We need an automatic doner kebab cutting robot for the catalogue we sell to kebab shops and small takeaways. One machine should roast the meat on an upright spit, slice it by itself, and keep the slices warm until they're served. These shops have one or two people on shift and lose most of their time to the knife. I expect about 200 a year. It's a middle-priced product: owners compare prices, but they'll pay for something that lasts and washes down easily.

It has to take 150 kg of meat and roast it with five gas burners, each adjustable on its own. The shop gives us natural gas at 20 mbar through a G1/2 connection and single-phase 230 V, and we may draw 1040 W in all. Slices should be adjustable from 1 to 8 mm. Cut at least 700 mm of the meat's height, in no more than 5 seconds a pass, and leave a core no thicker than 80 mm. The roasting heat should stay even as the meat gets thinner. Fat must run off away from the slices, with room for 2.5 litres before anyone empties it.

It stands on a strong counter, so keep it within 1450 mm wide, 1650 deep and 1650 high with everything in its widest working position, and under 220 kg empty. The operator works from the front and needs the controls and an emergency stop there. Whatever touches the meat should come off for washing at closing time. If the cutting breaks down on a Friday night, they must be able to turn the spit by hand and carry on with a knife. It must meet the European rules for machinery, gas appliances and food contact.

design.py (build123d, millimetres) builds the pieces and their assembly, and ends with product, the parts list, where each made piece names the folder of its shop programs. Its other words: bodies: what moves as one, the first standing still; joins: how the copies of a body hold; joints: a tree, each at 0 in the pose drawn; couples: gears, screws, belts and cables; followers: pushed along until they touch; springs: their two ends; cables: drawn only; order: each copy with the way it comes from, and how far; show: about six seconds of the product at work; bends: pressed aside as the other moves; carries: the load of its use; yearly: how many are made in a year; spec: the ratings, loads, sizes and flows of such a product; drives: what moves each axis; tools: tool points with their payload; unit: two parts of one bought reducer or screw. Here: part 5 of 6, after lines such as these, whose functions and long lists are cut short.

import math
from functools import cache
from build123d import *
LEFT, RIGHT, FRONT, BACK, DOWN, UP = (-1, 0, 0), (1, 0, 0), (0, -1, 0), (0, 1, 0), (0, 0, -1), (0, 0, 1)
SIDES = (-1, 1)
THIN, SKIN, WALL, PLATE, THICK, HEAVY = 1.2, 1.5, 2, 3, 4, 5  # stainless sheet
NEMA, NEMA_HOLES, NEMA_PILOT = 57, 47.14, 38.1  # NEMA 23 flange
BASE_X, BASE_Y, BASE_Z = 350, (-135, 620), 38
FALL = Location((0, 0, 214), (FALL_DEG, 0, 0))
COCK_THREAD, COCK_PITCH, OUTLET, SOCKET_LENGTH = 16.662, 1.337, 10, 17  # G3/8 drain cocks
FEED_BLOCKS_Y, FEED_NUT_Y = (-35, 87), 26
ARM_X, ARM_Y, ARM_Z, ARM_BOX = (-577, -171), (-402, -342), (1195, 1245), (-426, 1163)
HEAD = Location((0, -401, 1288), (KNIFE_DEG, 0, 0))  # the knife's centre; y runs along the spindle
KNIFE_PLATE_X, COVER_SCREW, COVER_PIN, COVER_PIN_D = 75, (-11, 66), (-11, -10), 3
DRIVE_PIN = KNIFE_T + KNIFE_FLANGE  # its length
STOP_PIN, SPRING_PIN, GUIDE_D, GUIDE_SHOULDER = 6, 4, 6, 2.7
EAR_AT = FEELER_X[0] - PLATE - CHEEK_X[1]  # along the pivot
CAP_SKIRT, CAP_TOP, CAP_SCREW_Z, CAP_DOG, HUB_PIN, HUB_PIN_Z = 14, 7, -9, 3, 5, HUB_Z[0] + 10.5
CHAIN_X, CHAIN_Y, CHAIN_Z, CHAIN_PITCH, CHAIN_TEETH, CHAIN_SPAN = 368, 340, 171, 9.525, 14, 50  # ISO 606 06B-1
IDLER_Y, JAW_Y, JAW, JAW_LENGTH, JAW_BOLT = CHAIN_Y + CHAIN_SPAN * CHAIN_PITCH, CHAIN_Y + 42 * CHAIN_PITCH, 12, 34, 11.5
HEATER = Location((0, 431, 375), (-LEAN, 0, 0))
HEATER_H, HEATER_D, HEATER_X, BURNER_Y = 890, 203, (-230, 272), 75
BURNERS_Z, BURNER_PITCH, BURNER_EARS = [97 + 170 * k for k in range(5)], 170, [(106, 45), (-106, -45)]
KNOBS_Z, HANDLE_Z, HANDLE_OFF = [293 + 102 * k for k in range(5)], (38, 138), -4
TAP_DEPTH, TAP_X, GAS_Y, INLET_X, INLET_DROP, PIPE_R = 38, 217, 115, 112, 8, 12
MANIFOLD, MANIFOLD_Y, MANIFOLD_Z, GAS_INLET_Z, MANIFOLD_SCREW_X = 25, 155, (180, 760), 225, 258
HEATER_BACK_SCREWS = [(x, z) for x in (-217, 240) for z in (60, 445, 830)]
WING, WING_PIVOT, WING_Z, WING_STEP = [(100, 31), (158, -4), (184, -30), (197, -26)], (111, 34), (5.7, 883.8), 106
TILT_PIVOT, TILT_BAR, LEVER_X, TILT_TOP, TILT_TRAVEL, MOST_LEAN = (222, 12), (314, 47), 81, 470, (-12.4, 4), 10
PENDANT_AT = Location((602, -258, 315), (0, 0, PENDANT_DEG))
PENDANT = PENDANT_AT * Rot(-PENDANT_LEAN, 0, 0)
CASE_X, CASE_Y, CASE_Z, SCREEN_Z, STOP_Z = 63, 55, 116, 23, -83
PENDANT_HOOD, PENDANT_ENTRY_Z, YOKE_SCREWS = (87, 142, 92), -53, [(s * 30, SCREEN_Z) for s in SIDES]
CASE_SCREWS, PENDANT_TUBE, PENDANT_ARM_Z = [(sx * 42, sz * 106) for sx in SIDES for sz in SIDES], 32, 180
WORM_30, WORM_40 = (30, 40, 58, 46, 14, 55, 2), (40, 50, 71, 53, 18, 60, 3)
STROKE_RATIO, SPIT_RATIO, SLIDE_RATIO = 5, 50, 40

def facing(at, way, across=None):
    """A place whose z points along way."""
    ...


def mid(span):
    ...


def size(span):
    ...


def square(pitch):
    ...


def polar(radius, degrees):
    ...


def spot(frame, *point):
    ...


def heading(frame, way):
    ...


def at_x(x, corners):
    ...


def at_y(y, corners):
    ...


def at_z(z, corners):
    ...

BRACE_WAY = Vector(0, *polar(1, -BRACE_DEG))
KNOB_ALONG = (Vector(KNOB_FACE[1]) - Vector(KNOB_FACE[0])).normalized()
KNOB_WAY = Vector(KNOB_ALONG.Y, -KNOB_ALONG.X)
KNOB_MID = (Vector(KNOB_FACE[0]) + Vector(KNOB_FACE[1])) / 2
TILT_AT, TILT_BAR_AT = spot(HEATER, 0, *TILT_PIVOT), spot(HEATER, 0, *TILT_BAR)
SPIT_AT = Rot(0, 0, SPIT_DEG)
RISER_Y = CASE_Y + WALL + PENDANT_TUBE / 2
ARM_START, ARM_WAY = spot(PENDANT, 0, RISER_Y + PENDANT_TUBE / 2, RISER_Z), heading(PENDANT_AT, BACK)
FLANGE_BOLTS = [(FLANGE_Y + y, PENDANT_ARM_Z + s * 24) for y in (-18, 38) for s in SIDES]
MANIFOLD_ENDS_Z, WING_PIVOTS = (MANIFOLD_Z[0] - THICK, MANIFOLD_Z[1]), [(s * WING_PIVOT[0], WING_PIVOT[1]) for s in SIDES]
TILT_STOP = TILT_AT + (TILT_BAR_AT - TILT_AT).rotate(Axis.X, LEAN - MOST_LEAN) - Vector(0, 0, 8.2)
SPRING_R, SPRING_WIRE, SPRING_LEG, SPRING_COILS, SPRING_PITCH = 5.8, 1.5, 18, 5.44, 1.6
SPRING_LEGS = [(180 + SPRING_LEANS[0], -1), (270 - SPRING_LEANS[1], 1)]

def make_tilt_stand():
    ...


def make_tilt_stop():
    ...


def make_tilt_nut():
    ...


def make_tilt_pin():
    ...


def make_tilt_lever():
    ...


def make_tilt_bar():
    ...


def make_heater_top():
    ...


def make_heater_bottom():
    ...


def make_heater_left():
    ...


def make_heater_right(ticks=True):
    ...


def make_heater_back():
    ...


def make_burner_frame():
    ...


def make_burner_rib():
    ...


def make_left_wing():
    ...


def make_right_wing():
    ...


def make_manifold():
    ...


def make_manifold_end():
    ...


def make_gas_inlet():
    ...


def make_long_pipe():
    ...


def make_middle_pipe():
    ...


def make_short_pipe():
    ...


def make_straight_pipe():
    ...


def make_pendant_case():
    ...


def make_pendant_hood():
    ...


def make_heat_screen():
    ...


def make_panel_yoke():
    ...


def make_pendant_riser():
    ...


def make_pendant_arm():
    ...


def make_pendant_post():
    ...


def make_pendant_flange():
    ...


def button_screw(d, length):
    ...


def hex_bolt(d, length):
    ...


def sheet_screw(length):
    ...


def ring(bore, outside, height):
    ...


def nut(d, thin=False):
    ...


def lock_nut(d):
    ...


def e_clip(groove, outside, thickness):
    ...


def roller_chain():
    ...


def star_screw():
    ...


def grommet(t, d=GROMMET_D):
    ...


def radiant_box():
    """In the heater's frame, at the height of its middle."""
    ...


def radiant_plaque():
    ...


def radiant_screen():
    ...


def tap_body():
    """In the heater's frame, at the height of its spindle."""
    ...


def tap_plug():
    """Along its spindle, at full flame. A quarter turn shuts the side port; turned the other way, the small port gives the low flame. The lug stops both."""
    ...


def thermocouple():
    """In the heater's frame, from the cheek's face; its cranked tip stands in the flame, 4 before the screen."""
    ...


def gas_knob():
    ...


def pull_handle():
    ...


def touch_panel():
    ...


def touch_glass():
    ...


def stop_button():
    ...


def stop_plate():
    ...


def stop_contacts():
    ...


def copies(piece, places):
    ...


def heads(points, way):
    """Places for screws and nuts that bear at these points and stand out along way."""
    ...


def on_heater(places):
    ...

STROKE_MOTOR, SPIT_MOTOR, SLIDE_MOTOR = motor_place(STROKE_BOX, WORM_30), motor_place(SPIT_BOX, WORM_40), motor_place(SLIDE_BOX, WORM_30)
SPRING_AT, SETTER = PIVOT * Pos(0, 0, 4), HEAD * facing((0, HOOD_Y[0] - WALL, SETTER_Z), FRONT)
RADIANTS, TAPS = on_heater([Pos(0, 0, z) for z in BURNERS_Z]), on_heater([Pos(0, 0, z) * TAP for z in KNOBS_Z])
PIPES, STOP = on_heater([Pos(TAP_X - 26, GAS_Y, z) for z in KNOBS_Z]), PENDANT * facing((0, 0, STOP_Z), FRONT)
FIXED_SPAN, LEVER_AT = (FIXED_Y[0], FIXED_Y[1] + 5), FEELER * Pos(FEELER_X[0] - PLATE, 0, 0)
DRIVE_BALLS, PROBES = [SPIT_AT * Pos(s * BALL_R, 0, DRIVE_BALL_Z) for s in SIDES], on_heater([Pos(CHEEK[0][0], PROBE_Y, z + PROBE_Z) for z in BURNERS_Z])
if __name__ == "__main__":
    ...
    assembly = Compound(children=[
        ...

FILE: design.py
        facing((CHAIN_X, (CHAIN_Y + IDLER_Y) / 2, CHAIN_Z), RIGHT) * roller_chain(),  # Chain-1
        Location() * make_tilt_stand(),  # Tilt stand-1
        Pos(0, TILT_STOP.Y, 0) * make_tilt_stop(),  # Tilt stop-1
        Pos(0, TILT_BAR_AT.Y, TILT_TOP) * make_tilt_nut(),  # Tilt nut-1
        Pos(0, TILT_BAR_AT.Y, TILT_BAR_AT.Z + 8) * star_screw(),  # Tilt screw-1
        facing((0, TILT_BAR_AT.Y, TILT_TOP - THICK - TILT_TRAVEL[1]), DOWN) * lock_nut(10),  # Tilt stop nut-1
        facing(TILT_AT, RIGHT) * make_tilt_pin(),  # Tilt pin-1
        *copies(e_clip(9, 18.5, 1.1), [facing(TILT_AT + Vector(s * (LEVER_X + 11.12), 0, 0), (s, 0, 0), DOWN) for s in SIDES]),  # Tilt clip

        # Heater
        *copies(make_tilt_lever(), [HEATER * Pos(x, 0, 0) for x in (-LEVER_X - 6, LEVER_X)]),  # Tilt lever
        facing(TILT_BAR_AT, RIGHT) * make_tilt_bar(),  # Tilt bar-1
        HEATER * make_heater_bottom(),  # Heater bottom-1
        HEATER * Pos(0, 0, HEATER_H - PLATE) * make_heater_top(),  # Heater top-1
        HEATER * make_heater_left(),  # Heater left-1
        HEATER * make_heater_right(),  # Heater right-1
        HEATER * Pos(0, BURNER_Y, 0) * make_burner_frame(),  # Burner frame-1
        *copies(make_burner_rib(), [HEATER * Pos(0, BURNER_Y, z - BURNER_PITCH / 2 + 2) for z in BURNERS_Z + [BURNERS_Z[-1] + BURNER_PITCH]]),  # Burner rib
        HEATER * Pos(0, HEATER_D, 0) * make_heater_back(),  # Heater back-1
        *copies(sheet_screw(9.5), on_heater(heads(at_y(HEATER_D + 1, HEATER_BACK_SCREWS), BACK))),  # Heater back screw
        *copies(radiant_box(), RADIANTS),  # Radiant box
        *copies(radiant_plaque(), RADIANTS),  # Radiant plaque
        *copies(radiant_screen(), RADIANTS),  # Radiant screen
        *copies(sheet_screw(9.5), [place * facing((x, BURNER_Y + 2 * SKIN, z), BACK) for place in RADIANTS for x, z in BURNER_EARS]),  # Radiant screw
        *copies(thermocouple(), PROBES),  # Thermocouple
        *copies(nut(8, thin=True), [place * facing((THIN, 0, 0), RIGHT) for place in PROBES]),  # Probe nut
        HEATER * Pos(TAP_X, MANIFOLD_Y, 0) * make_manifold(),  # Manifold-1
        *copies(make_manifold_end(), [HEATER * Pos(0, 0, z) for z in MANIFOLD_ENDS_Z]),  # Manifold end
        *copies(button_screw(4, 6), on_heater(heads([(MANIFOLD_SCREW_X, HEATER_D, z + 17) for z in MANIFOLD_ENDS_Z], BACK))),  # Manifold screw
        HEATER * facing((TAP_X, MANIFOLD_Y + MANIFOLD / 2, GAS_INLET_Z), BACK) * make_gas_inlet(),  # Gas inlet-1
        *copies(tap_body(), [HEATER * Pos(0, 0, z) for z in KNOBS_Z]),  # Gas tap
        *copies(tap_plug(), TAPS),  # Tap plug
        *copies(gas_knob(), TAPS),  # Gas knob
        PIPES[0] * make_long_pipe(),  # Long pipe-1
        PIPES[1] * make_middle_pipe(),  # Middle pipe-1
        *copies(make_short_pipe(), [PIPES[2], PIPES[4] * Rot(180, 0, 0)]),  # Short pipe
        PIPES[3] * make_straight_pipe(),  # Straight pipe-1
        HEATER * facing(KNOB_MID + KNOB_ALONG * HANDLE_OFF + Vector(0, 0, mid(HANDLE_Z)), KNOB_WAY, UP) * pull_handle(),  # Pull handle-1
        *copies(button_screw(6, 10), on_heater(heads([KNOB_MID + KNOB_ALONG * HANDLE_OFF - KNOB_WAY * THIN + Vector(0, 0, z) for z in HANDLE_Z], -KNOB_WAY))),  # Handle screw
        HEATER * make_left_wing(),  # Left wing-1
        HEATER * make_right_wing(),  # Right wing-1
        *copies(nut(5, thin=True), on_heater(heads(at_z(PLATE, WING_PIVOTS), UP) + heads(at_z(HEATER_H - PLATE, WING_PIVOTS), DOWN))),  # Wing lock nut
        *copies(ring(5.3, 10, 0.5), on_heater(heads(at_z(WING_Z[1], WING_PIVOTS), UP))),  # Wing spring
        *copies(button_screw(5, 10), on_heater(heads(at_z(0, WING_PIVOTS), DOWN) + heads(at_z(HEATER_H, WING_PIVOTS), UP))),  # Wing pivot

        # Pendant
        Pos(BASE_X, 0, 0) * make_pendant_flange(),  # Pendant flange-1
        facing(ARM_START, ARM_WAY, heading(PENDANT_AT, LEFT)) * make_pendant_arm(),  # Pendant arm-1
        PENDANT * Pos(0, RISER_Y, 0) * make_pendant_riser(),  # Pendant riser-1
        PENDANT * make_pendant_hood(),  # Pendant hood-1
        PENDANT * Pos(0, CASE_Y + WALL, 0) * make_heat_screen(),  # Heat screen-1
        PENDANT * make_pendant_case(),  # Pendant case-1
        *copies(sheet_screw(9.5), [PENDANT * place for place in heads(at_y(CASE_Y + WALL, CASE_SCREWS), BACK)]),  # Case screw
        *copies(hex_bolt(6, 16), heads(at_x(BASE_X + THICK, FLANGE_BOLTS), RIGHT)),  # Flange bolt
        Pos(BASE_X - WALL, 0, 0) * make_pendant_post(),  # Pendant post-1
        PENDANT * facing((0, CASE_Y, PENDANT_ENTRY_Z), FRONT) * grommet(WALL + SKIN, 18),  # Pendant grommet-1
        PENDANT * Pos(0, 0, SCREEN_Z) * touch_panel(),  # Touch panel-1
        PENDANT * Pos(0, 0, SCREEN_Z) * touch_glass(),  # Touch glass-1
        PENDANT * make_panel_yoke(),  # Panel yoke-1
        *copies(button_screw(4, 8), [PENDANT * place for place in heads(at_y(44 + SKIN, YOKE_SCREWS), BACK)]),  # Yoke screw
        STOP * stop_button(),  # Stop button-1
        STOP * stop_plate(),  # Stop plate-1
        STOP * Pos(0, 0, -THIN) * stop_contacts(),  # Stop contacts-1
    ])


# ---------------------------------------------------------------- product

STEEL, FREE_CUT, ALUMINIUM = "stainless steel 304", "stainless steel 303", "aluminium 6061-T6"


def made(material=STEEL, finish=None, **more):
    return {"material": material, "finish": finish or material, **more}


def standard(name):
    """Screws, nuts, washers and clips are stainless."""
    return {"bought": name, **({} if name.startswith(("BEARING", "FOOT", "MAGNET")) else {"finish": STEEL})}


def unit(name, material, grams, finish=None, **more):
    return {"bought": name, "material": material, "grams": grams, "finish": finish or material, **more}


def grooved_pin(d, length):
    return unit(f"grooved pin ISO 8740, {d} x {length}", FREE_CUT, round(0.0062 * d * d * length, 1))


def wave_washer(d):
    return {**standard(f"DIN137 M{d}"), "material": "stainless spring steel 301"}


def retaining_ring(size, grams):
    return unit(f"circlip DIN 471, {size}", "stainless spring steel 301", grams, flexible=True)


def male(d, pitch, start, end):
    return [{"male": True, "d": d, "pitch": pitch, "from": [0, 0, start], "to": [0, 0, end]}]


def female(d, pitch, mouths, way, depth):
    return [{"male": False, "d": d, "pitch": pitch, "from": list(c), "to": list(Vector(c) + Vector(way) * depth)} for c in mouths]


def worm_name(box, ratio):
    return f"worm gearbox size 0{box[0]}, {ratio}:1, NEMA 23 input"


def gearbox(box, ratio, grams):
    flange = [(box[1] + 15, box[0] + y, z - box[2] / 2) for y, z in square(NEMA_HOLES)]
    return unit(worm_name(box, ratio), "aluminium A380", grams, "#3b5f9a paint", threads=female(6, 1, at_z(0, square(box[3])), DOWN, 12) + female(4, 0.7, flange, LEFT, 10))


FOOT, BALL_SCREW, THRUST = "levelling foot 80 with two holes of 6.6, captive stem M12", "ball screw SFU1605 x 592 with nut and housing", "tapered roller bearing 32005"
STEPPER, SHORT_STEPPER = "stepper motor NEMA 23 x 76, 2 N m, 48 V 4 A", "stepper motor NEMA 23 x 56, 1.2 N m, 48 V 2.8 A"
BRAKE_STEPPER = "stepper motor NEMA 23 x 112, 3 N m, 48 V 4.2 A, with encoder and 24 V power-off brake"
KNIFE_DRIVE = "brushless motor 57 x 70, 48 V 125 W, 3000 rpm, IP65, with Hall sensors"
BELT_IDLER, CHAIN_IDLER = "idler pulley HTD 5M, 24 teeth, with ball bearing", "idler sprocket 06B-1, 14 teeth, with ball bearing"
RADIANT, GAS_TAP = "ceramic radiant gas burner 2.66 kW, plaque set in high-temperature cement, with injector and wire screen", "gas safety tap, push to light, full and low flame, with return spring, saddle clamp, gasket and compression nut"
SCREEN = "touch panel 104 x 130, 24 V 5 W, RS-485"
SWITCH = unit("inductive proximity switch M8 x 1, 24 V PNP, 2 mm on all metals", "brass C360", 15, threads=male(8, 1, 0, -34))
ISOLATOR = "rotary main switch, 4 poles, 230 V 16 A, 22 mm mounting"
CABLE_CLAMP = unit("strain relief clamp for an energy chain with three cables of 7 to 8", "PA6", 25, "black plastic")
SMALL_FAN = unit("filter fan 40 x 40 with finger guard, 24 V 1 W", "ABS V0", 22, "black plastic")
FIXED_SUPPORT, FREE_SUPPORT = "ball screw support BK12 with two angular contact bearings", "ball screw support BF12 with ball bearing"
COCK, BRUSH = "drain cock G3/8 with hose tail 13, PTFE seats, 150 C", "flexible strip brush 615 x 42, bristles in a TPE back"
CONNECTOR = "keyed round connector M16, 3 poles 16 A and 5 signal poles, 48 V, IP67"

# Each body's pieces: name, copies, what it is
PARTS = {
    "frame": [
        ("Side tube", 2, made()), ("Foot bush", 4, made()), ("Front tube", 1, made()), ("Rear tube", 1, made()), ("Long tube", 1, made()), ("Cross tube", 1, made()),
        ("Corner post", 1, made()), ("Feed bed", 1, made()), ("Spit bridge", 1, made()), ("Floor", 1, made()), ("Floor screw", 6, standard("TAPPING 4.2x13")),
        ("Floor grommet", 1, unit("open grommet 40 x 1.2", "rubber NBR", 5, "black rubber")), ("Foot base", 4, unit(FOOT, "PA6", 45, "black plastic")),
        ("Foot stem", 4, unit(FOOT, STEEL, 55, threads=male(12, 1.75, 0, -48))), ("Foot nut", 4, standard("ISO4035 M12")), ("Right wall", 1, made()),
        ("Left wall", 1, made()), ("Rim pad", 1, made()), ("Front wall", 1, made()), ("Rear wall", 1, made()), ("Rear sill", 1, made()), ("Corner cover", 1, made()),
        ("Rear screw", 3, standard("TAPPING 4.2x13")), ("Base grommet", 2, unit("open grommet 40 x 1.5", "rubber NBR", 5, "black rubber")), ("Deck bearer", 1, made()),
        ("Deck", 1, made()), ("Deck rib", 2, made()), ("Deck collar", 1, made()), ("Collar wiper", 1, unit("wiper ring 50 x 64, food grade", "silicone", 4, "black rubber")),
        ("Warmer pan", 1, made()), ("Bath wall", 1, made()), ("Drip lip", 1, made()), ("Element bolt", 2, standard("ISO4017 M5x35")),
        ("Box gasket", 1, unit("silicone sponge edge seal 5 x 5.5 for sheet of 1.2, 200 C", "foam", 6, "black rubber")),
        ("Heating plate", 1, unit("heating plate 230 V 640 W with thermostat and thermal fuse", "aluminium 6061-T6", 700)), ("Element nut", 2, standard("ISO4032 M5")),
        ("Element box", 1, made()), ("Box nut", 4, standard("ISO4035 M5")), ("Right tray rail", 1, made()), ("Left tray rail", 1, made()), ("Rail post", 2, made()),
        ("Meat pan", 1, made()), ("Strainer", 1, made()), ("Pan lid", 2, made()), ("Flared tray", 1, made()), ("Tray hook", 2, made()), ("Tray peg", 2, made()),
        ("Feed rail", 2, unit("profile rail HGR20 x 560", "bearing steel 100Cr6", 1240)), ("Feed rail screw", 20, standard("ISO4762 M5x16")), ("Pillow", 1, made(ALUMINIUM)),
        ("Front pillow", 1, made(ALUMINIUM)), ("Fixed support", 1, unit(FIXED_SUPPORT, "steel C45", 370, "blackened steel")), ("Free support", 1, unit(FREE_SUPPORT, "steel C45", 280, "blackened steel")),
        ("Pillow screw", 6, standard("ISO4762 M6x75")), ("Switch lug", 2, made()), ("Feed switch", 2, SWITCH),
        ("Brush", 1, unit(BRUSH, "TPE", 80, "black rubber")),
        ("Feed switch nut", 4, standard("ISO4035 M8x1")), ("Feed bracket", 1, made()),
        ("Feed bracket screw", 2, standard("ISO4762 M6x10")), ("Feed motor", 1, unit(STEPPER, STEEL, 800, "black paint")), ("Feed motor screw", 4, standard("ISO4762 M4x10")),
        ("Cable shelf", 1, made()), ("Base cable clamp", 1, CABLE_CLAMP), ("Base clamp screw", 2, standard("ISO4762 M4x30")),
        ("Spit gearbox", 1, gearbox(WORM_40, SPIT_RATIO, 1550)), ("Spit motor", 1, unit(STEPPER, STEEL, 800, "black paint")),
        ("Spit motor screw", 4, standard("ISO4762 M4x12")), ("Spit housing", 1, made(ALUMINIUM)), ("Spit housing screw", 4, standard("ISO4762 M6x20")),
        ("Spit outer ring", 1, standard("BEARING 6005")), ("Thrust cup", 1, unit(THRUST, "bearing steel 100Cr6", 77)),
        ("Spit seal", 1, unit("shaft seal 32 x 47 x 7, food grade", "rubber FKM", 11, "black rubber")), ("Mast post", 1, made()), ("Mast slope", 1, made()),
        ("Mast top", 1, made()), ("Mast cap", 1, made()), ("Holder pad", 1, made()), ("Holder stud", 4, standard("ROD M8x25")), ("Holder plate", 1, made()), ("Stud strip", 2, made()),
        ("Dome nut", 4, standard("DIN1587 M8")), ("Holder sleeve", 1, made()), ("Wing screw", 1, unit("wing screw M6 x 20", STEEL, 14, threads=male(6, 1, 20, 0))),
        ("Cabinet strap", 2, made()), ("Cabinet stay", 2, made()), ("Stay bolt", 2, standard("ISO4017 M8x12")), ("Stay nut", 2, standard("ISO4032 M8")),
        ("Cabinet", 1, made()), ("Cabinet top", 1, made()), ("Cabinet floor", 1, made()), ("Mounting panel", 1, made()), ("Cabinet bolt", 4, standard("ISO4017 M8x16")),
        ("Cabinet nut", 4, standard("ISO4032 M8")), ("Cabinet door", 1, made()), ("Door screw", 4, standard("TAPPING 4.2x9.5")),
        ("Door gasket", 1, unit("NBR sponge strip 10 x 16, self-adhesive", "foam", 60, "black rubber")),
        ("Cabinet fan", 1, unit("filter fan 120 x 120, 24 V 4 W, IP54", "ABS V0", 320, "grey plastic")),
        ("Exit filter", 1, unit("louvred exit filter 120 x 120, IP54", "ABS V0", 90, "grey plastic")), ("Cabinet fan screw", 8, standard("TAPPING 4.2x16")),
        ("Cabinet grommet", 2, unit("membrane grommet 40 x 1.2 for seven cables, IP54", "rubber NBR", 7, "black rubber")),
        ("Gland", 3, unit("cable gland M16 x 1.5 with cord grip", "PA6", 8, "black plastic", threads=male(16, 1.5, 0, -11))),
        ("Gland nut", 3, unit("gland lock nut M16 x 1.5", "PA6", 2, "black plastic", threads=female(16, 1.5, [(0, 0, 0)], UP, 5))),
        ("Mains plug", 2, unit("mains plug CEE 7/7, 230 V 16 A, on its lead", "PVC", 45, "black plastic")),
        ("Switch handle", 1, unit(ISOLATOR, "PA6 V0", 25, "#d8322e plastic", threads=male(22, 1, 0, -14))),
        ("Switch body", 1, unit(ISOLATOR, "PA6 V0", 95, "black plastic", threads=female(22, 1, [(0, 0, 0)], DOWN, 14))),
        ("Stepper driver", 4, unit("stepper driver, 20 to 50 V, 5.6 A peak, alarm output", ALUMINIUM, 280, "black paint")),
        ("Knife driver", 1, unit("brushless motor driver, 48 V 12 A, Hall inputs, braking input, speed and alarm outputs, status lamp", ALUMINIUM, 300, "blue paint")),
        ("Drive supply", 1, unit("enclosed power supply 230 V to 48 V 21 A 1000 W", ALUMINIUM, 1500)),
        ("Fuse block", 1, unit("fuse block, 6 ways, 48 V 30 A: 15 A, 4 x 5 A and 0.5 A", "PA6 V0", 90, "black plastic")),
        ("Control supply", 1, unit("enclosed power supply 230 V to 24 V 2.2 A 50 W", ALUMINIUM, 230)), ("Device screw", 16, standard("TAPPING 4.2x9.5")),
        ("Top-hat rail", 1, unit("top-hat rail TH35 x 210", "galvanised steel DX51D", 70)), ("Rail screw", 2, standard("TAPPING 4.2x9.5")),
        ("Earth stud", 3, standard("STUD M4x10")), ("Earth lock washer", 3, unit("serrated lock washer DIN 6798 A 4.3", STEEL, 0.2)),
        ("Earth lug", 3, unit("ring terminal M4 for 1.5 mm2", "copper", 1)), ("Earth nut", 3, standard("ISO4032 M4")),
        ("Breaker", 2, unit("circuit breaker with 30 mA residual current trip, 2 poles, 18 wide, 230 V C10", "PA6 V0", 130, "white plastic")),
        ("Contactor", 1, unit("contactor 3 poles 9 A, coil 24 V DC", "PA6 V0", 350, "grey plastic")),
        ("Terminals", 1, unit("terminal block, 12 ways with earth and 4 A fuse, 230 V", "PA6 V0", 130, "grey plastic")), ("Board spacer", 6, standard("STANDOFF M3x12")),
        ("Main board", 1, made("FR4", "green plastic")), ("Board screw", 6, standard("ISO4762 M3x6")), ("Side beam", 1, made()), ("Shaft support", 2, made()),
        ("Guide shaft", 1, made("hardened shaft steel", "chrome")), ("Guide shaft screw", 2, standard("ISO7380 M8x20")), ("Slide switch", 2, SWITCH),
        ("Slide switch nut", 4, standard("ISO4035 M8x1")), ("Switch hanger", 1, made()), ("Slide stop", 1, made()), ("Slide buffer", 2, standard("FOOT 10x6")), ("Track", 1, made()),
        ("Slide gearbox", 1, gearbox(WORM_30, SLIDE_RATIO, 800)), ("Slide gearbox screw", 4, standard("ISO7380 M6x12")),
        ("Slide motor", 1, unit(SHORT_STEPPER, STEEL, 520, "black paint")), ("Slide motor screw", 4, standard("ISO4762 M4x12")), ("Idler bracket", 1, made()),
        ("Sprocket core", 1, unit(CHAIN_IDLER, STEEL, 30)), ("Sprocket bolt", 1, standard("ISO7380 M8x40")), ("Sprocket nut", 1, standard("ISO7040 M8")),
        ("Sprocket guard", 1, made()), ("Guard screw", 2, standard("TAPPING 4.2x9.5")), ("Chain", 1, unit("roller chain 06B-1, 114 links", STEEL, 440)),
        ("Pendant flange", 1, made()), ("Pendant arm", 1, made()), ("Pendant riser", 1, made()), ("Pendant hood", 1, made()), ("Heat screen", 1, made()),
        ("Pendant case", 1, made()), ("Case screw", 4, standard("TAPPING 4.2x9.5")), ("Flange bolt", 4, standard("ISO4017 M6x16")), ("Pendant post", 1, made()),
        ("Pendant grommet", 1, unit("open grommet 18 x 3.5", "rubber NBR", 2, "black rubber")),
        ("Touch panel", 1, unit(SCREEN, "PC-ABS V0", 290, "#3a3a3c plastic", threads=female(4, 0.7, [(x, 44, 0) for x, _ in YOKE_SCREWS], FRONT, 8))),
        ("Touch glass", 1, unit(SCREEN, "glass", 25, "#8a8d90 plastic")), ("Panel yoke", 1, made()), ("Yoke screw", 2, standard("ISO7380 M4x8")),
        ("Stop button", 1, unit("emergency stop head 22 mm, turn to release", "PA6", 35, "#d8322e plastic", threads=male(22, 1, 0, -14))),
        ("Stop plate", 1, unit("emergency stop legend plate", "PVC", 2, "#d6cf2a plastic")),
        ("Stop contacts", 1, unit("contact block with ring nut, 2 NC, 24 V 3 A", "PA6 V0", 30, "black plastic", threads=female(22, 1, [(0, 0, 0)], DOWN, 14))),
    ],
    "column": [
        ("Feed block", 4, unit("ball guide block HGH20CA", "bearing steel 100Cr6", 300, threads=female(5, 0.8, [(sx * 16, 30, sz * 18) for sx in SIDES for sz in SIDES], FRONT, 7))),
        ("Feed block screw", 16, standard("ISO4762 M5x16")), ("Ball nut", 1, unit(BALL_SCREW, "bearing steel 100Cr6", 380)), ("Nut screw", 4, standard("ISO4762 M5x50")),
        ("Sledge cable clamp", 1, CABLE_CLAMP), ("Sledge clamp screw", 2, standard("ISO4762 M4x30")),
        ("Feed buffer", 2, unit("rubber buffer 20 x 10 with stud M6 x 10", "rubber NR", 9, "black rubber", threads=male(6, 1, 0, -10))), ("Cable duct", 1, made()),
        ("Entry grommet", 1, unit("slit cable entry grommet 40 x 24 for three cables", "rubber NBR", 8, "black rubber")), ("Sledge", 1, made()), ("Spine", 1, made()),
        ("Spine cap", 1, made()), ("Idler lug", 1, made()), ("Stop post", 2, made()), ("Stroke buffer", 2, standard("FOOT 10x3")),
        ("Junction box", 1, unit("junction box with 20 spring terminals, 48 V 16 A", "PA6 V0", 120, "grey plastic")), ("Junction screw", 2, standard("ISO4762 M4x8")),
        ("Stroke rail", 2, unit("profile rail HGR15 x 1000", "bearing steel 100Cr6", 1450)), ("Stroke rail screw", 34, standard("ISO4762 M4x16")),
        ("Stroke switch", 2, SWITCH), ("Stroke switch nut", 2, standard("ISO4035 M8x1")), ("Drive bracket", 1, made()), ("Cap block", 1, made()),
        ("Drive bolt", 2, standard("ISO4762 M8x16")), ("Stroke gearbox", 1, gearbox(WORM_30, STROKE_RATIO, 800)), ("Stroke gearbox screw", 4, standard("ISO7380 M6x16")),
        ("Stroke motor", 1, unit(BRAKE_STEPPER, STEEL, 1650, "black paint")), ("Stroke motor screw", 4, standard("ISO4762 M4x12")),
        ("Idler core", 1, unit(BELT_IDLER, STEEL, 30)), ("Idler bolt", 1, standard("ISO4017 M8x40")), ("Idler nut", 1, standard("ISO7040 M8")),
        ("Belt", 1, unit("toothed belt HTD 2375-5M-15, steel cord", "TPU", 140, "black rubber")), ("Right skin", 1, made()), ("Left skin", 1, made()),
        ("Middle strip", 1, made()), ("Strip plug", 1, unit("blanking plug for a square hole of 14", "PA6", 1, "grey plastic")), ("Slot seal", 4, made("foam", "black rubber")), ("Hood bracket", 1, made()), ("Pulley hood", 1, made()),
        ("Hood screw", 2, standard("TAPPING 4.2x9.5")), ("Column back", 1, made()), ("Back grommet", 1, unit("open grommet 12 x 1.5", "rubber NBR", 1, "black rubber")),
        ("Back lug", 1, made()), ("Motor cowl", 1, made()), ("Cowl cheek", 2, made()), ("Back screw", 6, standard("TAPPING 4.2x9.5")), ("Cowl fan", 1, SMALL_FAN),
        ("Cowl fan screw", 2, standard("TAPPING 4.2x19")), ("Skin screw", 6, standard("TAPPING 4.2x19")), ("Column cap", 1, made()),
        ("Cap screw", 8, standard("TAPPING 4.2x13")), ("Strip screw", 1, standard("ISO7380 M4x16")), ("Strip top screw", 1, standard("ISO7380 M4x8")),
        ("Cap bolt", 3, standard("ISO4017 M6x12")),
    ],
    "feed screw": [
        ("Fixed core", 1, unit(FIXED_SUPPORT, "bearing steel 100Cr6", 30)), ("Free core", 1, unit(FREE_SUPPORT, "bearing steel 100Cr6", 20)), ("Support nut", 1, standard("ISO4035 M12x1")),
        ("Ball screw", 1, unit(BALL_SCREW, "bearing steel 100Cr6", 860, threads=male(12, 1, FIXED_SPAN[1] + 8, FIXED_SPAN[1] - 2))),
        ("Coupling", 1, unit("jaw coupling 25 x 30, bores 8 and 10", ALUMINIUM, 35, threads=female(4, 0.7, [(0, 12.5, z) for z in (6, 24)], FRONT, 8))),
        ("Coupling screw", 2, standard("ISO4026 M4x8")), ("Feed rotor", 1, unit(STEPPER, STEEL, 300)),
    ],
    "trail": [
        ("Cable lug", 2, made()), ("Cable clip", 2, unit("cable clamp for one cable of 8 and two of 4", "PA6", 4, "black plastic")), ("Clip screw", 2, standard("ISO4762 M4x14")),
    ],
    "sheet screws": [
        ("Sheet screw", 11, standard("TAPPING 4.2x9.5")),
    ],
    "drive pins": [
        ("Drive pin", 3, grooved_pin(4, DRIVE_PIN)),
    ],
    "thumbscrews": [
        ("Thumbscrew", 3, made(FREE_CUT, threads=male(4, 0.7, -1.2, -6))),
    ],
    "keys": [
        ("Output key", 2, unit("parallel key DIN 6885 A 5 x 5 x 18", "steel C45", 3)),
    ],
    "drains": [
        ("Drain socket", 2, made(threads=female(COCK_THREAD, COCK_PITCH, [(0, 0, SOCKET_LENGTH)], DOWN, 11.5))),
        ("Drain cock", 2, unit(COCK, "stainless steel 316", 70, threads=male(COCK_THREAD, COCK_PITCH, SOCKET_LENGTH, SOCKET_LENGTH - 9))),
    ],
    "cock plugs": [
        ("Cock plug", 2, unit(COCK, "stainless steel 316", 20)),
    ],
    "fat tray": [
        ("Fat tray", 1, made()),
    ],
    "stroke rotor": [
        ("Stroke worm", 1, unit(worm_name(WORM_30, STROKE_RATIO), STEEL, 90)), ("Stroke rotor", 1, unit(BRAKE_STEPPER, STEEL, 450)),
    ],
    "stroke pulley": [
        ("Stroke worm wheel", 1, unit(worm_name(WORM_30, STROKE_RATIO), STEEL, 380)),
        ("Drive pulley", 1, unit("timing pulley HTD 5M, 24 teeth, bore 14 with keyway", ALUMINIUM, 60, threads=female(5, 0.8, [(0, 14, 15.5)], FRONT, 4.7))),
        ("Pulley screw", 1, standard("ISO4026 M5x5")),
    ],
    "stroke idler": [
        ("Idler pulley", 1, unit(BELT_IDLER, ALUMINIUM, 55)),
    ],
    "carriage": [
        ("Carriage plate", 1, made()), ("Stroke block", 4, unit("ball guide block HGW15CC", "bearing steel 100Cr6", 170)),
        ("Stroke block screw", 16, standard("ISO4762 M4x14")), ("Bracket side", 1, made()), ("Left bracket side", 1, made()), ("Bracket nose", 1, made()),
        ("Belt pad", 1, made()), ("Belt clamp", 1, made(ALUMINIUM)),
        ("Clamp screw", 4, standard("ISO4762 M4x20")), ("Brace", 1, made()), ("Arm", 1, made()), ("Arm back", 1, made()), ("Arm floor", 1, made()), ("Arm panel", 1, made()),
        ("Panel post", 2, made(threads=female(4, 0.7, [(0, 0, size(ARM_Y) - WALL)], DOWN, 10))), ("Panel screw", 2, standard("ISO7380 M4x10")),
        ("Head socket", 1, unit(CONNECTOR, "zinc", 25, "chrome", threads=male(16, 0.75, 11, 4))),
        ("Head plug", 1, unit(f"angled plug for a {CONNECTOR}", "PA6 V0", 35, "black plastic", threads=female(16, 0.75, [(0, 0, 4)], UP, 7))),
        ("Arm end", 1, made()), ("Arm fan", 1, SMALL_FAN), ("Arm fan screw", 2, standard("TAPPING 4.2x19")), ("Left cheek", 1, made()), ("Right cheek", 1, made()),
        ("Left beam", 1, made()), ("Beam cap", 2, made()), ("Right beam", 1, made()), ("Trough", 1, made()),
        ("Setter nut", 1, made(threads=female(6, 1, [(0, 0, 7)], DOWN, 10))), ("Cradle screw", 2, standard("ISO4762 M6x12")),
        ("Guide screw", 4, made(FREE_CUT, threads=male(4, 0.7, -1.1, -6))), ("Guide spring", 4, wave_washer(6)), ("Pivot sleeve", 1, made(FREE_CUT)),
        ("Pivot outer ring", 2, standard("BEARING 688")), ("Angle sensor", 1, unit("magnetic angle sensor, 12 bit, 5 V, sealed, 16 x 18, with M8 socket", "PBT-GF30", 10, "black plastic", threads=male(8, 1, -19, -25))),
        ("Sensor plug", 1, unit("keyed plug M8, 3 poles, IP67, on its lead", "TPU", 2, "black plastic", threads=female(8, 1, [(0, 0, -19)], DOWN, 6))),
        ("Sensor screw", 1, standard("ISO4026 M3x3")), ("Stop pin", 1, grooved_pin(STOP_PIN, 28)), ("Feeler spring", 1, made("stainless spring steel 301")),
        ("Splash shield", 1, made()), ("Shield clip", 1, made()), ("Shield pad", 1, made()),
        ("Pin sleeve", 1, made(FREE_CUT, threads=male(14, 1, 0, 4))), ("Pin spring", 1, made("stainless spring steel 301")),
    ],
    "feeler": [
        ("Pivot inner ring", 2, standard("BEARING 688")), ("Feeler pivot", 1, made(FREE_CUT, threads=male(4, 0.7, EAR_AT + PLATE + 9, EAR_AT + PLATE - 0.1))), ("Pivot clip", 1, retaining_ring("8 x 0.8", 0.2)),
        ("Sensor magnet", 1, standard("MAGNET 6x3")), ("Feeler bar", 1, made()), ("Drive ear", 1, made()), ("Pin ear", 1, made()),
        ("Feeler lever", 1, made()), ("Lever screw", 1, standard("ISO4026 M3x8")), ("Spring pin", 1, grooved_pin(SPRING_PIN, 14)),
        ("Feeler nut", 1, unit("flat knurled nut M4, 16 x 4", FREE_CUT, 6, threads=female(4, 0.7, [(0, 0, 0)], UP, 4))),
    ],
    "pull pin": [
        ("Pull pin", 1, made("stainless steel 420", threads=male(6, 1, 56, 31))), ("Pin nut", 1, standard("ISO7040 M6")),
        ("Ball knob", 1, unit("ball knob DIN 319, 25, M6", "bakelite", 10, "black plastic", threads=female(6, 1, [(0, 0, 0)], UP, 13))),
    ],
    "cutter": [
        ("Motor hood", 1, made()), ("Hood end", 1, made()), ("Knife plate", 1, made()), ("Cover pin", 2, grooved_pin(COVER_PIN_D, 6)), ("Knife cover", 1, made()),
        ("Spindle housing", 1, made(ALUMINIUM)), ("Housing screw", 3, standard("ISO7380 M4x12")),
        ("Spindle seal", 1, unit("shaft seal 16 x 28 x 7, food grade", "rubber FKM", 5, "black rubber")), ("Spindle outer ring", 2, standard("BEARING 6001")),
        ("Knife motor", 1, unit(KNIFE_DRIVE, STEEL, 650, "black paint")), ("Knife motor screw", 4, standard("ISO4762 M4x12")),
    ],
    "thickness screw": [
        ("Thickness screw", 1, made(FREE_CUT, threads=male(6, 1, -6.5, -33))), ("Thickness clip", 1, standard("DIN6799 6")),
    ],
    "knife": [
        ("Spindle inner ring", 2, standard("BEARING 6001")), ("Spindle", 1, made(FREE_CUT, threads=female(6, 1, [(0, 0, -0.2)], DOWN, 12))),
        ("Spindle clip", 1, retaining_ring("12 x 1", 0.5)), ("Spindle screw", 1, standard("ISO4026 M3x3")),
        ("Knife", 1, made("stainless steel 420", "chrome")), ("Knife screw", 1, made(FREE_CUT, threads=male(6, 1, -1.6, -9))),
        ("Knife rotor", 1, unit(KNIFE_DRIVE, STEEL, 250)),
    ],
    "spit rotor": [
        ("Spit worm", 1, unit(worm_name(WORM_40, SPIT_RATIO), STEEL, 130)), ("Spit rotor", 1, unit(STEPPER, STEEL, 300)),
    ],
    "spit": [
        ("Spit worm wheel", 1, unit(worm_name(WORM_40, SPIT_RATIO), "phosphor bronze", 620)), ("Spit inner ring", 1, standard("BEARING 6005")),
        ("Thrust cone", 1, unit(THRUST, "bearing steel 100Cr6", 38)), ("Spit shaft", 1, made()), ("Spit key", 1, unit("parallel key DIN 6885 A 6 x 6 x 40", "steel C45", 11)),
        ("Shaft washer", 1, made()), ("Shaft screw", 1, standard("ISO4762 M8x16")), ("Hub", 1, made("stainless steel 420")), ("Hub pin", 1, grooved_pin(HUB_PIN, 45)),
    ],
    "hub cap": [
        ("Hub cap", 1, made("stainless steel 420")), ("Centre ball", 1, {**standard("BALL 8"), "material": "stainless steel 420"}),
    ],
    "drive balls": [
        ("Drive ball", 2, {**standard("BALL 10"), "material": "stainless steel 420"}),
    ],
    "hand turn": [
        ("Seat insert", 1, made("stainless steel 420")), ("Spit seat", 1, made()), ("Spit tube", 1, made()),
        ("Spit flange", 1, made()), ("Spit bar", 1, made()), ("Spit tip", 1, made()), ("Large plate", 1, made()), ("Small plate", 1, made()),
    ],
    "cap screws": [
        ("Hub cap screw", 2, unit("dog point set screw ISO 4028 M6 x 8 with locking patch", STEEL, 1.2, threads=male(6, 1, 8 - CAP_DOG, 0))),
    ],
    "plunger": [
        ("Plunger", 1, made(FREE_CUT)), ("Plunger bush", 1, unit("plain bush 8 x 10 x 12", "phosphor bronze", 3)),
    ],
    "bridge": [
        ("Track shoe", 2, made("phosphor bronze")), ("Shoe screw", 4, standard("ISO4762 M5x16")), ("Bush block", 2, made(ALUMINIUM)),
        ("Ball bushing", 2, unit("linear ball bushing LM20LUU", "bearing steel 100Cr6", 180)), ("Bushing screw", 2, standard("ISO4026 M4x6")), ("Bridge", 1, made()),
        ("Bridge channel", 1, made()),
        ("Bridge bolt", 4, standard("ISO4017 M6x16")), ("Chain jaw", 2, made()), ("Chain pin", 2, unit("hardened dowel ISO 8734, 3 x 20", "stainless steel 420", 1.1)),
        ("Jaw screw", 4, standard("ISO7380 M5x12")), ("Tilt stand", 1, made()), ("Tilt stop", 1, made()),
        ("Tilt nut", 1, made(threads=female(10, 1.5, [(0, 0, 14)], DOWN, 18))), ("Tilt pin", 1, made(FREE_CUT)), ("Tilt clip", 2, standard("DIN6799 9")),
    ],
    "slide rotor": [
        ("Slide worm", 1, unit(worm_name(WORM_30, SLIDE_RATIO), STEEL, 90)), ("Slide rotor", 1, unit(SHORT_STEPPER, STEEL, 180)),
    ],
    "slide sprocket": [
        ("Slide worm wheel", 1, unit(worm_name(WORM_30, SLIDE_RATIO), STEEL, 380)),
        ("Drive sprocket", 1, unit("sprocket 06B-1, 14 teeth, bore 14 with keyway", "steel C45", 90, threads=female(5, 0.8, [(0, 14, 12)], FRONT, 4.7))),
        ("Sprocket screw", 1, standard("ISO4026 M5x5")),
    ],
    "slide idler": [
        ("Idler sprocket", 1, unit(CHAIN_IDLER, "steel C45", 45)),
    ],
    "tilt screw": [
        ("Tilt screw", 1, unit("star knob screw DIN 6336, M10 x 84", STEEL, 90, "black plastic", threads=male(10, 1.5, 84, 0))),
        ("Tilt stop nut", 1, standard("ISO7040 M10")),
    ],
    "heater": [
        ("Tilt lever", 2, made()), ("Tilt bar", 1, made()), ("Heater bottom", 1, made()), ("Heater top", 1, made()), ("Heater left", 1, made()), ("Heater right", 1, made()),
        ("Burner frame", 1, made()), ("Burner rib", 6, made()), ("Heater back", 1, made()), ("Heater back screw", 6, standard("TAPPING 4.2x9.5")),
        ("Radiant box", 5, unit(RADIANT, "stainless steel 430", 650)), ("Radiant plaque", 5, unit(RADIANT, "ceramic", 330, "#f6c85f paint")),
        ("Radiant screen", 5, unit(RADIANT, STEEL, 30, "#e8935a paint")), ("Radiant screw", 10, standard("TAPPING 4.2x9.5")), ("Manifold", 1, made()),
        ("Manifold end", 2, made()), ("Manifold screw", 2, standard("ISO7380 M4x6")), ("Gas inlet", 1, made(threads=male(20.95, 1.814, 74, 59))),
        ("Gas tap", 5, unit(GAS_TAP, "brass CW617N", 150)), ("Long pipe", 1, made("copper")), ("Middle pipe", 1, made("copper")), ("Short pipe", 2, made("copper")),
        ("Straight pipe", 1, made("copper")), ("Probe nut", 5, standard("ISO4035 M8x1")),
        ("Thermocouple", 5, unit("flame thermocouple M8 x 1 with cranked tip and lead to the safety tap", "stainless steel 316", 12, threads=[{"male": True, "d": 8, "pitch": 1, "from": [0, 0, 0], "to": [16, 0, 0]}])),
        ("Pull handle", 1, unit("bridge handle 100 centres, M6 brass inserts", "bakelite", 60, "black plastic", threads=female(6, 1, [(s * size(HANDLE_Z) / 2, 0, 0) for s in SIDES], UP, 12))),
        ("Handle screw", 2, standard("ISO7380 M6x10")), ("Wing lock nut", 4, standard("ISO4035 M5")), ("Wing spring", 2, wave_washer(5)),
        ("Wing pivot", 4, standard("ISO7380 M5x10")),
    ],
    "taps": [
        ("Tap plug", 5, unit(GAS_TAP, "brass CW617N", 25)), ("Gas knob", 5, unit("gas tap knob 62, D bore 6 with spring clip", "PA6-GF30", 45, "black plastic")),
    ],
    "left wing": [
        ("Left wing", 1, made()),
    ],
    "right wing": [
        ("Right wing", 1, made()),
    ],
}
COUNT = {name: count for rows in PARTS.values() for name, count, _ in rows}


def each(*names):
    """All copies of these pieces; a name with its number stands for itself."""
    return [copy for name in names for copy in ([f"{name}-{k + 1}" for k in range(COUNT[name])] if name in COUNT else [name])]


def some(name, first, last):
    return each(name)[first - 1:last]


def join(kind, name, *others):
    """One piece joined to all copies of the others."""
    return [[each(name)[0], other, kind] for other in each(*others)]


def pairs(kind, first, second):
    return [[a, b, kind] for a, b in zip(each(first), each(second))]


def put(way, travel, *names):
    return {"put": each(*names), "from": list(way), "travel": travel}


def start(*names):
    return {"put": each(*names)}


def led(path, *names):
    return {"put": each(*names), "path": [list(move) for move in path]}


def group(name, *steps):
    return {"group": name, "steps": list(steps)}


def hinge(name, on, place, axis=None, **more):
    """Turns the body of that name about the z of place, or about axis through the point place."""
    at, axis = (place, axis) if axis else (place.position, heading(place, UP))
    return {"name": name, "type": "hinge", "on": on, "moves": name, "at": list(at), "axis": list(axis), **more}


def slide(name, on, moves, at, axis, span, **more):
    return {"name": name, "type": "slide", "on": on, "moves": moves, "at": list(at), "axis": list(axis), "range": list(span), **more}


def worm_drive(name):
    """A gearbox with its motor, built on the bench."""
    way = heading({"Stroke": STROKE_MOTOR, "Spit": SPIT_MOTOR, "Slide": SLIDE_MOTOR}[name], DOWN)
    return [start(f"{name} gearbox", f"{name} worm", f"{name} worm wheel"), put(way, 40, f"{name} motor", f"{name} rotor"), put(way, 30, f"{name} motor screw")]

def earth(k, way):
    """An earth stud's washer, lug and nut."""
    return [put(way, 15, f"Earth {part}-{k}") for part in ("lock washer", "lug", "nut")]


def radiant(k):
    return [f"Radiant {part}-{k}" for part in ("box", "plaque", "screen")]


def spring_tip(k):
    angle, side = SPRING_LEGS[k]
    return list(spot(SPRING_AT, *(Vector(*polar(SPRING_R, angle + side * 90), k * SPRING_COILS * SPRING_PITCH) + Vector(polar(SPRING_LEG, angle)))))


TO_MEAT, FROM_MEAT, HEAD_UP, HEAD_DOWN = (heading(HEAD, way) for way in (BACK, FRONT, UP, DOWN))
HEATER_UP, HEATER_DOWN, HEATER_BACK, HEATER_FRONT = (heading(HEATER, way) for way in (UP, DOWN, BACK, FRONT))
DECK_UP, PENDANT_FRONT, PENDANT_BACK = heading(FALL, UP), heading(PENDANT, FRONT), heading(PENDANT, BACK)

JOINS = [  # welds are TIG, and tight all round at the water bath, the deck's collar and the gas manifold; ribs, channel and clip are stitched
    *join("weld", "Side tube-1", "Foot bush-1", "Foot bush-2", "Front tube", "Mast post", "Feed bed", "Left wall"),
    *join("weld", "Side tube-2", "Foot bush-3", "Foot bush-4", "Front tube", "Cross tube", "Corner post", "Right wall"),
    *join("weld", "Rear tube", "Mast post", "Corner post", "Long tube"), *join("weld", "Long tube", "Front tube", "Cross tube", "Feed bed", "Switch lug"),
    *join("weld", "Spit bridge", "Front tube", "Cross tube"), *join("weld", "Front wall", "Left wall", "Right wall", "Warmer pan"),
    *join("weld", "Warmer pan", "Left wall", "Right wall", "Rail post", "Bath wall", "Element bolt"), *join("weld", "Bath wall", "Left wall", "Right wall"),
    *join("weld", "Front wall", "Drip lip"), *join("weld", "Fat tray", "Drain socket-2"), *join("weld", "Pendant post", "Right wall", "Side tube-2"), *join("weld", "Left wall", "Cable shelf", "Drain socket-1", "Rim pad"),
    *join("weld", "Left tray rail", "Rail post-1", "Front wall"), *join("weld", "Right tray rail", "Rail post-2", "Front wall"),
    *join("weld", "Side beam", "Right wall", "Corner post", "Shaft support", "Idler bracket", "Deck bearer", "Switch hanger", "Slide stop"), *join("weld", "Left wall", "Deck bearer", "Corner cover"),
    *join("weld", "Mast post", "Mast slope", "Cabinet strap", "Cabinet stay", "Track", "Corner cover"), *join("weld", "Mast top", "Mast slope", "Mast cap", "Holder pad"),
    *join("weld", "Holder plate", "Holder sleeve"), *join("weld", "Rear wall", "Rear sill"), *join("weld", "Deck", "Deck rib", "Deck collar"), *join("press", "Deck collar", "Collar wiper"),
    *join("rests", "Deck", "Front wall", "Deck bearer"), *join("rests", "Meat pan", "Left tray rail", "Right tray rail"),
    *[[name, "Meat pan-1", "rests"] for name in each("Strainer", "Pan lid", "Flared tray")], *join("weld", "Flared tray", "Tray hook", "Tray peg"),
    *join("glue", "Element box", "Box gasket"), *join("glue", "Cabinet door", "Door gasket"),
    *[[name, "Rear wall-1", "snap"] for name in each("Base grommet")], *pairs("snap", "Floor grommet", "Floor"), *[[name, "Cabinet-1", "snap"] for name in each("Cabinet grommet")],
    *join("snap", "Back grommet", "Column back"), *join("snap", "Strip plug", "Middle strip"), *join("snap", "Pendant grommet", "Pendant riser"), *join("glue", "Entry grommet", "Sledge"),
    *join("weld", "Cable lug-1", "Spine"), *join("weld", "Cable lug-2", "Bracket side"), *join("glue", "Slide buffer-1", "Shaft support-2"), *join("glue", "Slide buffer-2", "Slide stop"),
    *join("press", "Ball screw", "Fixed core", "Free core"),
    *join("weld", "Sledge", "Spine", "Idler lug", "Stop post", "Cable duct"), *pairs("glue", "Stroke buffer", "Stop post"), *join("weld", "Spine", "Spine cap"), *join("weld", "Drive bracket", "Cap block"),
    *join("weld", "Middle strip", "Hood bracket"), *join("weld", "Column back", "Cowl cheek", "Back lug"), *join("weld", "Motor cowl", "Cowl cheek"),
    *join("glue", "Middle strip", "Slot seal-1", "Slot seal-2"), *join("glue", "Left skin", "Slot seal-3"), *join("glue", "Right skin", "Slot seal-4"),
    *join("weld", "Carriage plate", "Bracket side", "Left bracket side"), *join("weld", "Bracket nose", "Bracket side", "Left bracket side", "Brace"), *join("weld", "Arm back", "Brace", "Arm", "Arm floor"),
    *join("weld", "Arm", "Arm floor", "Arm end"), *join("weld", "Arm panel", "Panel post"),
    *join("weld", "Trough", "Beam cap", "Setter nut"), *join("weld", "Left beam", "Left cheek", "Beam cap-1", "Shield pad"), *join("weld", "Right beam", "Right cheek", "Beam cap-2"),
    *join("glue", "Left cheek", "Pivot sleeve"),  # retaining compound: a press fit would close the bearing's seat
    *join("press", "Left cheek", "Stop pin"), *join("press", "Pivot sleeve", "Pivot outer ring"), *join("press", "Feeler pivot", "Pivot inner ring"),
    *join("glue", "Feeler pivot", "Sensor magnet"),  # magnetised across its diameter
    *join("weld", "Feeler bar", "Drive ear", "Pin ear"), *join("press", "Feeler lever", "Spring pin"), *join("weld", "Splash shield", "Shield clip"),
    *join("weld", "Motor hood", "Hood end", "Knife plate"), *join("press", "Knife plate", "Cover pin"),
    *join("press", "Spindle housing", "Spindle outer ring", "Spindle seal"), *join("press", "Spindle", "Spindle inner ring", "Drive pin-1"),
    *join("snap", "Spindle clip", "Spindle"), *join("snap", "Pivot clip", "Feeler pivot"),
    *join("press", "Spit housing", "Spit outer ring", "Thrust cup", "Spit seal"), *join("press", "Spit shaft", "Spit inner ring", "Thrust cone"), *join("press", "Hub pin", "Hub", "Spit shaft"),
    *join("weld", "Spit bar", "Spit seat", "Spit flange", "Spit tip"), *join("weld", "Spit tube", "Spit seat", "Spit flange"),
    *join("glue", "Hub cap", "Centre ball"),  # food-grade retaining compound
    *join("press", "Spit seat", *some("Drive pin", 2, 3)), *join("press", "Seat insert", *some("Drive pin", 2, 3)), *join("rests", "Large plate", "Spit flange"), *join("rests", "Small plate", "Large plate"),
    *join("weld", "Cabinet", "Cabinet top", "Cabinet floor", "Mounting panel", "Stay nut"), *[[name, "Top-hat rail-1", "snap"] for name in each("Breaker", "Contactor", "Terminals")],
    *join("press", "Mounting panel", "Board spacer", "Earth stud-1"), *join("press", "Cabinet door", "Earth stud-2"), *join("press", "Element box", "Earth stud-3"),  # self-clinching
    *join("press", "Plunger", "Plunger bush"), *join("press", "Chain jaw-1", "Chain pin"), *join("weld", "Tilt stand", "Bridge", "Tilt nut"), *join("weld", "Bridge", "Tilt stop", "Bridge channel"),
    *join("weld", "Heater bottom", "Tilt lever", "Heater left", "Heater right"), *join("weld", "Tilt bar", "Tilt lever"), *join("weld", "Heater top", "Heater left", "Heater right"),
    *join("weld", "Burner frame", "Heater left", "Heater right", "Burner rib"), *join("weld", "Manifold", "Manifold end", "Gas inlet"),
    *[[tap, "Manifold-1", "clamp"] for tap in each("Gas tap")],  # each tap's saddle is screwed shut on a gasket
    *pairs("press", "Gas knob", "Tap plug"),  # a spring clip in the knob grips the flat
    # The pipes end in olives and compression nuts
    *[[end, pipe, "crimp"] for k, pipe in enumerate(each("Long pipe", "Middle pipe", "Short pipe-1", "Straight pipe", "Short pipe-2")) for end in (f"Gas tap-{k + 1}", f"Radiant box-{k + 1}")],
    *join("weld", "Pendant arm", "Pendant flange", "Pendant riser"), *join("weld", "Pendant hood", "Pendant riser", "Heat screen"), *join("glue", "Touch panel", "Touch glass"),
    *pairs("glue", "Radiant plaque", "Radiant box"),  # ceramic cement for 1000 C, put in by the burner's maker
    *pairs("weld", "Radiant screen", "Radiant box"),
]
# Thread locker goes on the spit shaft's screw, the ball knob, the fixed screws of head and drives, and the set screws; the hub cap's have a locking patch

ORDER = [
    # the welded base
    start("Side tube"), put(DOWN, 60, "Foot bush"), put(UP, 60, "Front tube"), put(UP, 60, "Long tube"), put(UP, 60, "Cross tube", "Feed bed"),  # this flat frame goes on the mill
    put(BACK, 80, "Mast post", "Corner post"), put(BACK, 60, "Rear tube"), put(UP, 60, "Spit bridge", "Switch lug"), put(FRONT, 40, "Front wall"), put(RIGHT, 60, "Right wall"), put(RIGHT, 20, *some("Sheet screw", 1, 2)),
    put(UP, 60, "Side beam"), put(UP, 100, "Shaft support"), put(RIGHT, 60, "Idler bracket", "Switch hanger", "Slide stop"), put(UP, 60, "Deck bearer"), put(LEFT, 60, "Left wall"), put(UP, 20, "Rim pad"),
    led([(-40, 0, 0), (0, 0, 200)], "Pendant post"), led([(40, 0, 0), (0, 0, 150)], "Cable shelf"), put(DOWN, 100, "Warmer pan"), put(UP, 150, "Bath wall"), put(LEFT, 20, "Drain socket-1"), put(UP, 40, "Element bolt"), put(FRONT, 30, "Drip lip"),
    put(UP, 140, "Rail post"), put(DECK_UP, 60, "Left tray rail", "Right tray rail"),
    put(UP, 30, "Corner cover"), put(RIGHT, 30, "Track"), put(FRONT, 30, "Cabinet strap"), put(BACK, 30, "Cabinet stay"), put(UP, 60, "Mast slope"), put(FRONT, 60, "Mast top"), put(FRONT, 20, "Mast cap"), put(UP, 20, "Holder pad"),
    put(LEFT, 20, "Drain cock-1", "Cock plug-1"), put(DOWN, 30, "Heating plate"), put(DOWN, 30, "Element nut"), put(DOWN, 20, "Box nut-1", "Box nut-2"),
    group("element box", start("Element box"), put(DOWN, 15, "Earth stud-3"), *earth(3, UP), put(BACK, 20, "Gland-3"), put(FRONT, 20, "Gland nut-3"), put(UP, 10, "Box gasket")), put(DOWN, 40, "@element box"), put(DOWN, 20, "Box nut-3", "Box nut-4"),
    # spit drive
    group("spit drive", *worm_drive("Spit")), put(DOWN, 120, "@spit drive"),
    group("spit bearing", start("Spit housing"), put(UP, 40, "Thrust cup", "Thrust cone"), put(UP, 20, "Spit seal"), put(UP, 170, "Spit shaft"),
          put(DOWN, 100, "Spit outer ring", "Spit inner ring"), put(heading(SPIT_AT, BACK), 20, "Spit key")),
    put(UP, 100, "@spit bearing"), put(UP, 100, "Spit housing screw"), put(DOWN, 40, "Shaft washer"), put(DOWN, 40, "Shaft screw"),
    # feed rails: both are pushed against their shoulders, and tightened
    led([(0, 0, 60), (60, 0, 0), (0, 720, 0)], "Feed rail"), led([(0, 0, 60), (60, 0, 0), (0, 720, 0)], "Feed rail screw"),
    *[led([(0, 521 - y, 0), (0, 0, 60), (60, 0, 0), (0, 160, 0)], f"Feed block-{k + 1}", f"Feed block-{k + 3}") for k, y in enumerate(FEED_BLOCKS_Y)],
    led([(-40, 0, 0), (0, 0, 200)], "Feed switch"), led([(-14, 0, 0), (0, 0, 200)], "Feed switch nut-1", "Feed switch nut-2"), led([(18, 0, 0), (0, 0, 200)], "Feed switch nut-3", "Feed switch nut-4"),
    # the column, built on the bench
    group("column", start("Sledge"), put(UP, 30, "Spine", "Idler lug", "Stop post", "Cable duct"), put(UP, 20, "Spine cap"), put(BACK, 20, "Cable lug-1"),
          put(UP, 20, "Stroke buffer", "Entry grommet"), put(BACK, 20, "Junction box", "Cable clip-1"), put(BACK, 20, "Junction screw", "Clip screw-1"),
          put(FRONT, 30, "Stroke rail"), put(FRONT, 30, "Stroke rail screw"), put(FRONT, 50, "Stroke switch"), put(FRONT, 30, "Stroke switch nut"),
          group("arm", start("Carriage plate"), put(FRONT, 30, "Bracket side", "Left bracket side"), put(FRONT, 120, "Bracket nose"), put(-BRACE_WAY, 30, "Brace"), put(FRONT, 30, "Arm back"), put(FRONT, 30, "Arm"), put(DOWN, 90, "Arm floor"),
                put(RIGHT, 20, "Arm end", "Cable lug-2"), put(FRONT, 20, "Cable clip-2"), put(FRONT, 15, "Clip screw-2"), put(BACK, 30, "Stroke block"), put(BACK, 30, "Stroke block screw"), put(BACK, 20, "Arm fan"), put(BACK, 30, "Arm fan screw"),
                put(DOWN, 30, "Head socket"), put(DOWN, 20, *some("Sheet screw", 7, 8)), group("arm panel", start("Arm panel"), put(BACK, 10, "Panel post")), put(FRONT, 70, "@arm panel"), put(BACK, 20, "Panel screw")),
          put(UP, 260, "@arm"),  # the left blocks and rail lie against their shoulders; the right rail is eased, and tightened screw by screw as the carriage passes
          group("stroke drive", group("stroke gearbox", *worm_drive("Stroke")), group("drive bracket", start("Drive bracket"), put(UP, 20, "Cap block")), start("@drive bracket"),
                put(RIGHT, 60, "@stroke gearbox"), put(LEFT, 30, "Stroke gearbox screw"), put(DOWN, 20, "Output key-1"), put(LEFT, 40, "Drive pulley"), put(DOWN, 20, "Pulley screw")),
          put(UP, 40, "@stroke drive"), put(UP, 40, "Drive bolt"), put(FRONT, 60, "Idler pulley", "Idler core"), put(RIGHT, 50, "Idler bolt"), put(LEFT, 20, "Idler nut"),
          {"put": each("Belt"), "in_place": "threaded"}, put(LEFT, 60, "Belt pad"), put(LEFT, 60, "Belt clamp"), put(FRONT, 22, "Clamp screw"),
          group("strip", start("Middle strip"), put(FRONT, 20, "Hood bracket"), put(BACK, 20, "Slot seal-1", "Slot seal-2")), put(UP, 1250, "@strip"), put(FRONT, 10, "Strip plug"),
          group("left skin", start("Left skin"), put(RIGHT, 30, "Slot seal-3")), put(LEFT, 60, "@left skin"),
          group("right skin", start("Right skin"), put(LEFT, 30, "Slot seal-4")), led([(4.8, 0, 0), (0, 0, 26), (80, 0, 0)], "@right skin"), put(DOWN, 30, "Skin screw", "Strip screw"),
          group("column back", start("Column back"), put(BACK, 20, "Cowl cheek"), put(BACK, 90, "Motor cowl"), put(FRONT, 10, "Back grommet", "Back lug"), put(BACK, 20, "Cowl fan"), put(BACK, 30, "Cowl fan screw")), put(BACK, 60, "@column back"), put(BACK, 20, "Back screw"),
          put(UP, 20, "Column cap"), put(UP, 20, "Cap screw", "Cap bolt", "Strip top screw"), put(FRONT, 60, "Pulley hood"), put(FRONT, 20, "Hood screw")),
    put(LEFT, 300, "@column"), put(UP, 240, "Feed block screw"), led([(0, 0, 15), (40, 0, 0), (0, 0, 200)], "Base cable clamp", "Sledge cable clamp"), put(UP, 200, "Base clamp screw", "Sledge clamp screw"),
    led([(0, -12, 0), (0, 0, 200)], "Feed buffer-1"), led([(0, 12, 0), (0, 0, 200)], "Feed buffer-2"), put(UP, 200, "Pillow", "Front pillow"), put(UP, 200, "Brush"), put(LEFT, 12, *some("Sheet screw", 3, 6)),
    group("feed screw", start("Ball screw", "Ball nut"), put(FRONT, 20, "Free support", "Free core"), put(BACK, 60, "Fixed support", "Fixed core"), put(BACK, 30, "Support nut"), put(BACK, 30, "Coupling")),
    led([(0, 0, 60), (0, 740, 0)], "@feed screw"), put(UP, 90, "Pillow screw"), put(UP, 60, "Nut screw"), led([(0, 10, 0), (0, 0, 30), (0, 160, 0)], "Feed bracket"), put(UP, 30, "Feed bracket screw"),
    put(BACK, 100, "Feed motor", "Feed rotor"), put(BACK, 30, "Feed motor screw"), put(UP, 20, "Coupling screw"),
    # heater slide's drive, pendant, covers
    group("slide drive", *worm_drive("Slide")), led([(-70, 0, 0), (0, -20, 0), (0, 0, 200)], "@slide drive"), put(RIGHT, 20, "Slide gearbox screw"), put(DOWN, 20, "Output key-2"), put(RIGHT, 30, "Drive sprocket"), put(DOWN, 20, "Sprocket screw"),
    put(RIGHT, 40, "Slide switch"), put(LEFT, 25, "Slide switch nut-1", "Slide switch nut-2"), put(RIGHT, 25, "Slide switch nut-3", "Slide switch nut-4"), put(RIGHT, 20, "Slide buffer-2"),
    put(DOWN, 80, "Idler sprocket", "Sprocket core"), put(RIGHT, 50, "Sprocket bolt"), put(LEFT, 20, "Sprocket nut"), {"put": each("Chain"), "in_place": "threaded"},
    put(RIGHT, 50, "Sprocket guard"), put(RIGHT, 20, "Guard screw"),
    group("pendant", start("Pendant flange"), put(RIGHT, 20, "Pendant arm"), put(PENDANT_FRONT, 20, "Pendant riser"), put(PENDANT_FRONT, 20, "Pendant hood"), put(PENDANT_BACK, 20, "Heat screen"), put(PENDANT_FRONT, 10, "Pendant grommet"),
          group("panel", start("Pendant case"), put(PENDANT_FRONT, 60, "Touch panel", "Touch glass"), put(PENDANT_FRONT, 10, "Stop plate"), put(PENDANT_FRONT, 30, "Stop button"), put(PENDANT_BACK, 60, "Stop contacts"),
                put(PENDANT_BACK, 60, "Panel yoke"), put(PENDANT_BACK, 20, "Yoke screw")),
          put(PENDANT_FRONT, 100, "@panel"), put(PENDANT_BACK, 20, "Case screw")),
    put(RIGHT, 40, "@pendant"), put(RIGHT, 20, "Flange bolt"),
    put(DOWN, 50, "Floor"), put(DOWN, 20, "Floor screw", "Floor grommet"), put(DOWN, 20, "Foot nut"), put(DOWN, 80, "Foot base", "Foot stem"),
    group("deck", start("Deck"), put(DECK_UP, 20, "Deck rib", "Deck collar"), put(DECK_UP, 20, "Collar wiper")), led([(0, 0, 26), (0, -600, 0)], "@deck"),
    put(UP, 30, "Hub"), put(heading(SPIT_AT, FRONT), 60, "Hub pin"), put(UP, 20, "Drive ball"), group("cap", start("Hub cap"), put(UP, 10, "Centre ball")), put(UP, 30, "@cap"),
    put(heading(SPIT_AT, LEFT), 10, "Hub cap screw-1"), put(heading(SPIT_AT, RIGHT), 10, "Hub cap screw-2"),
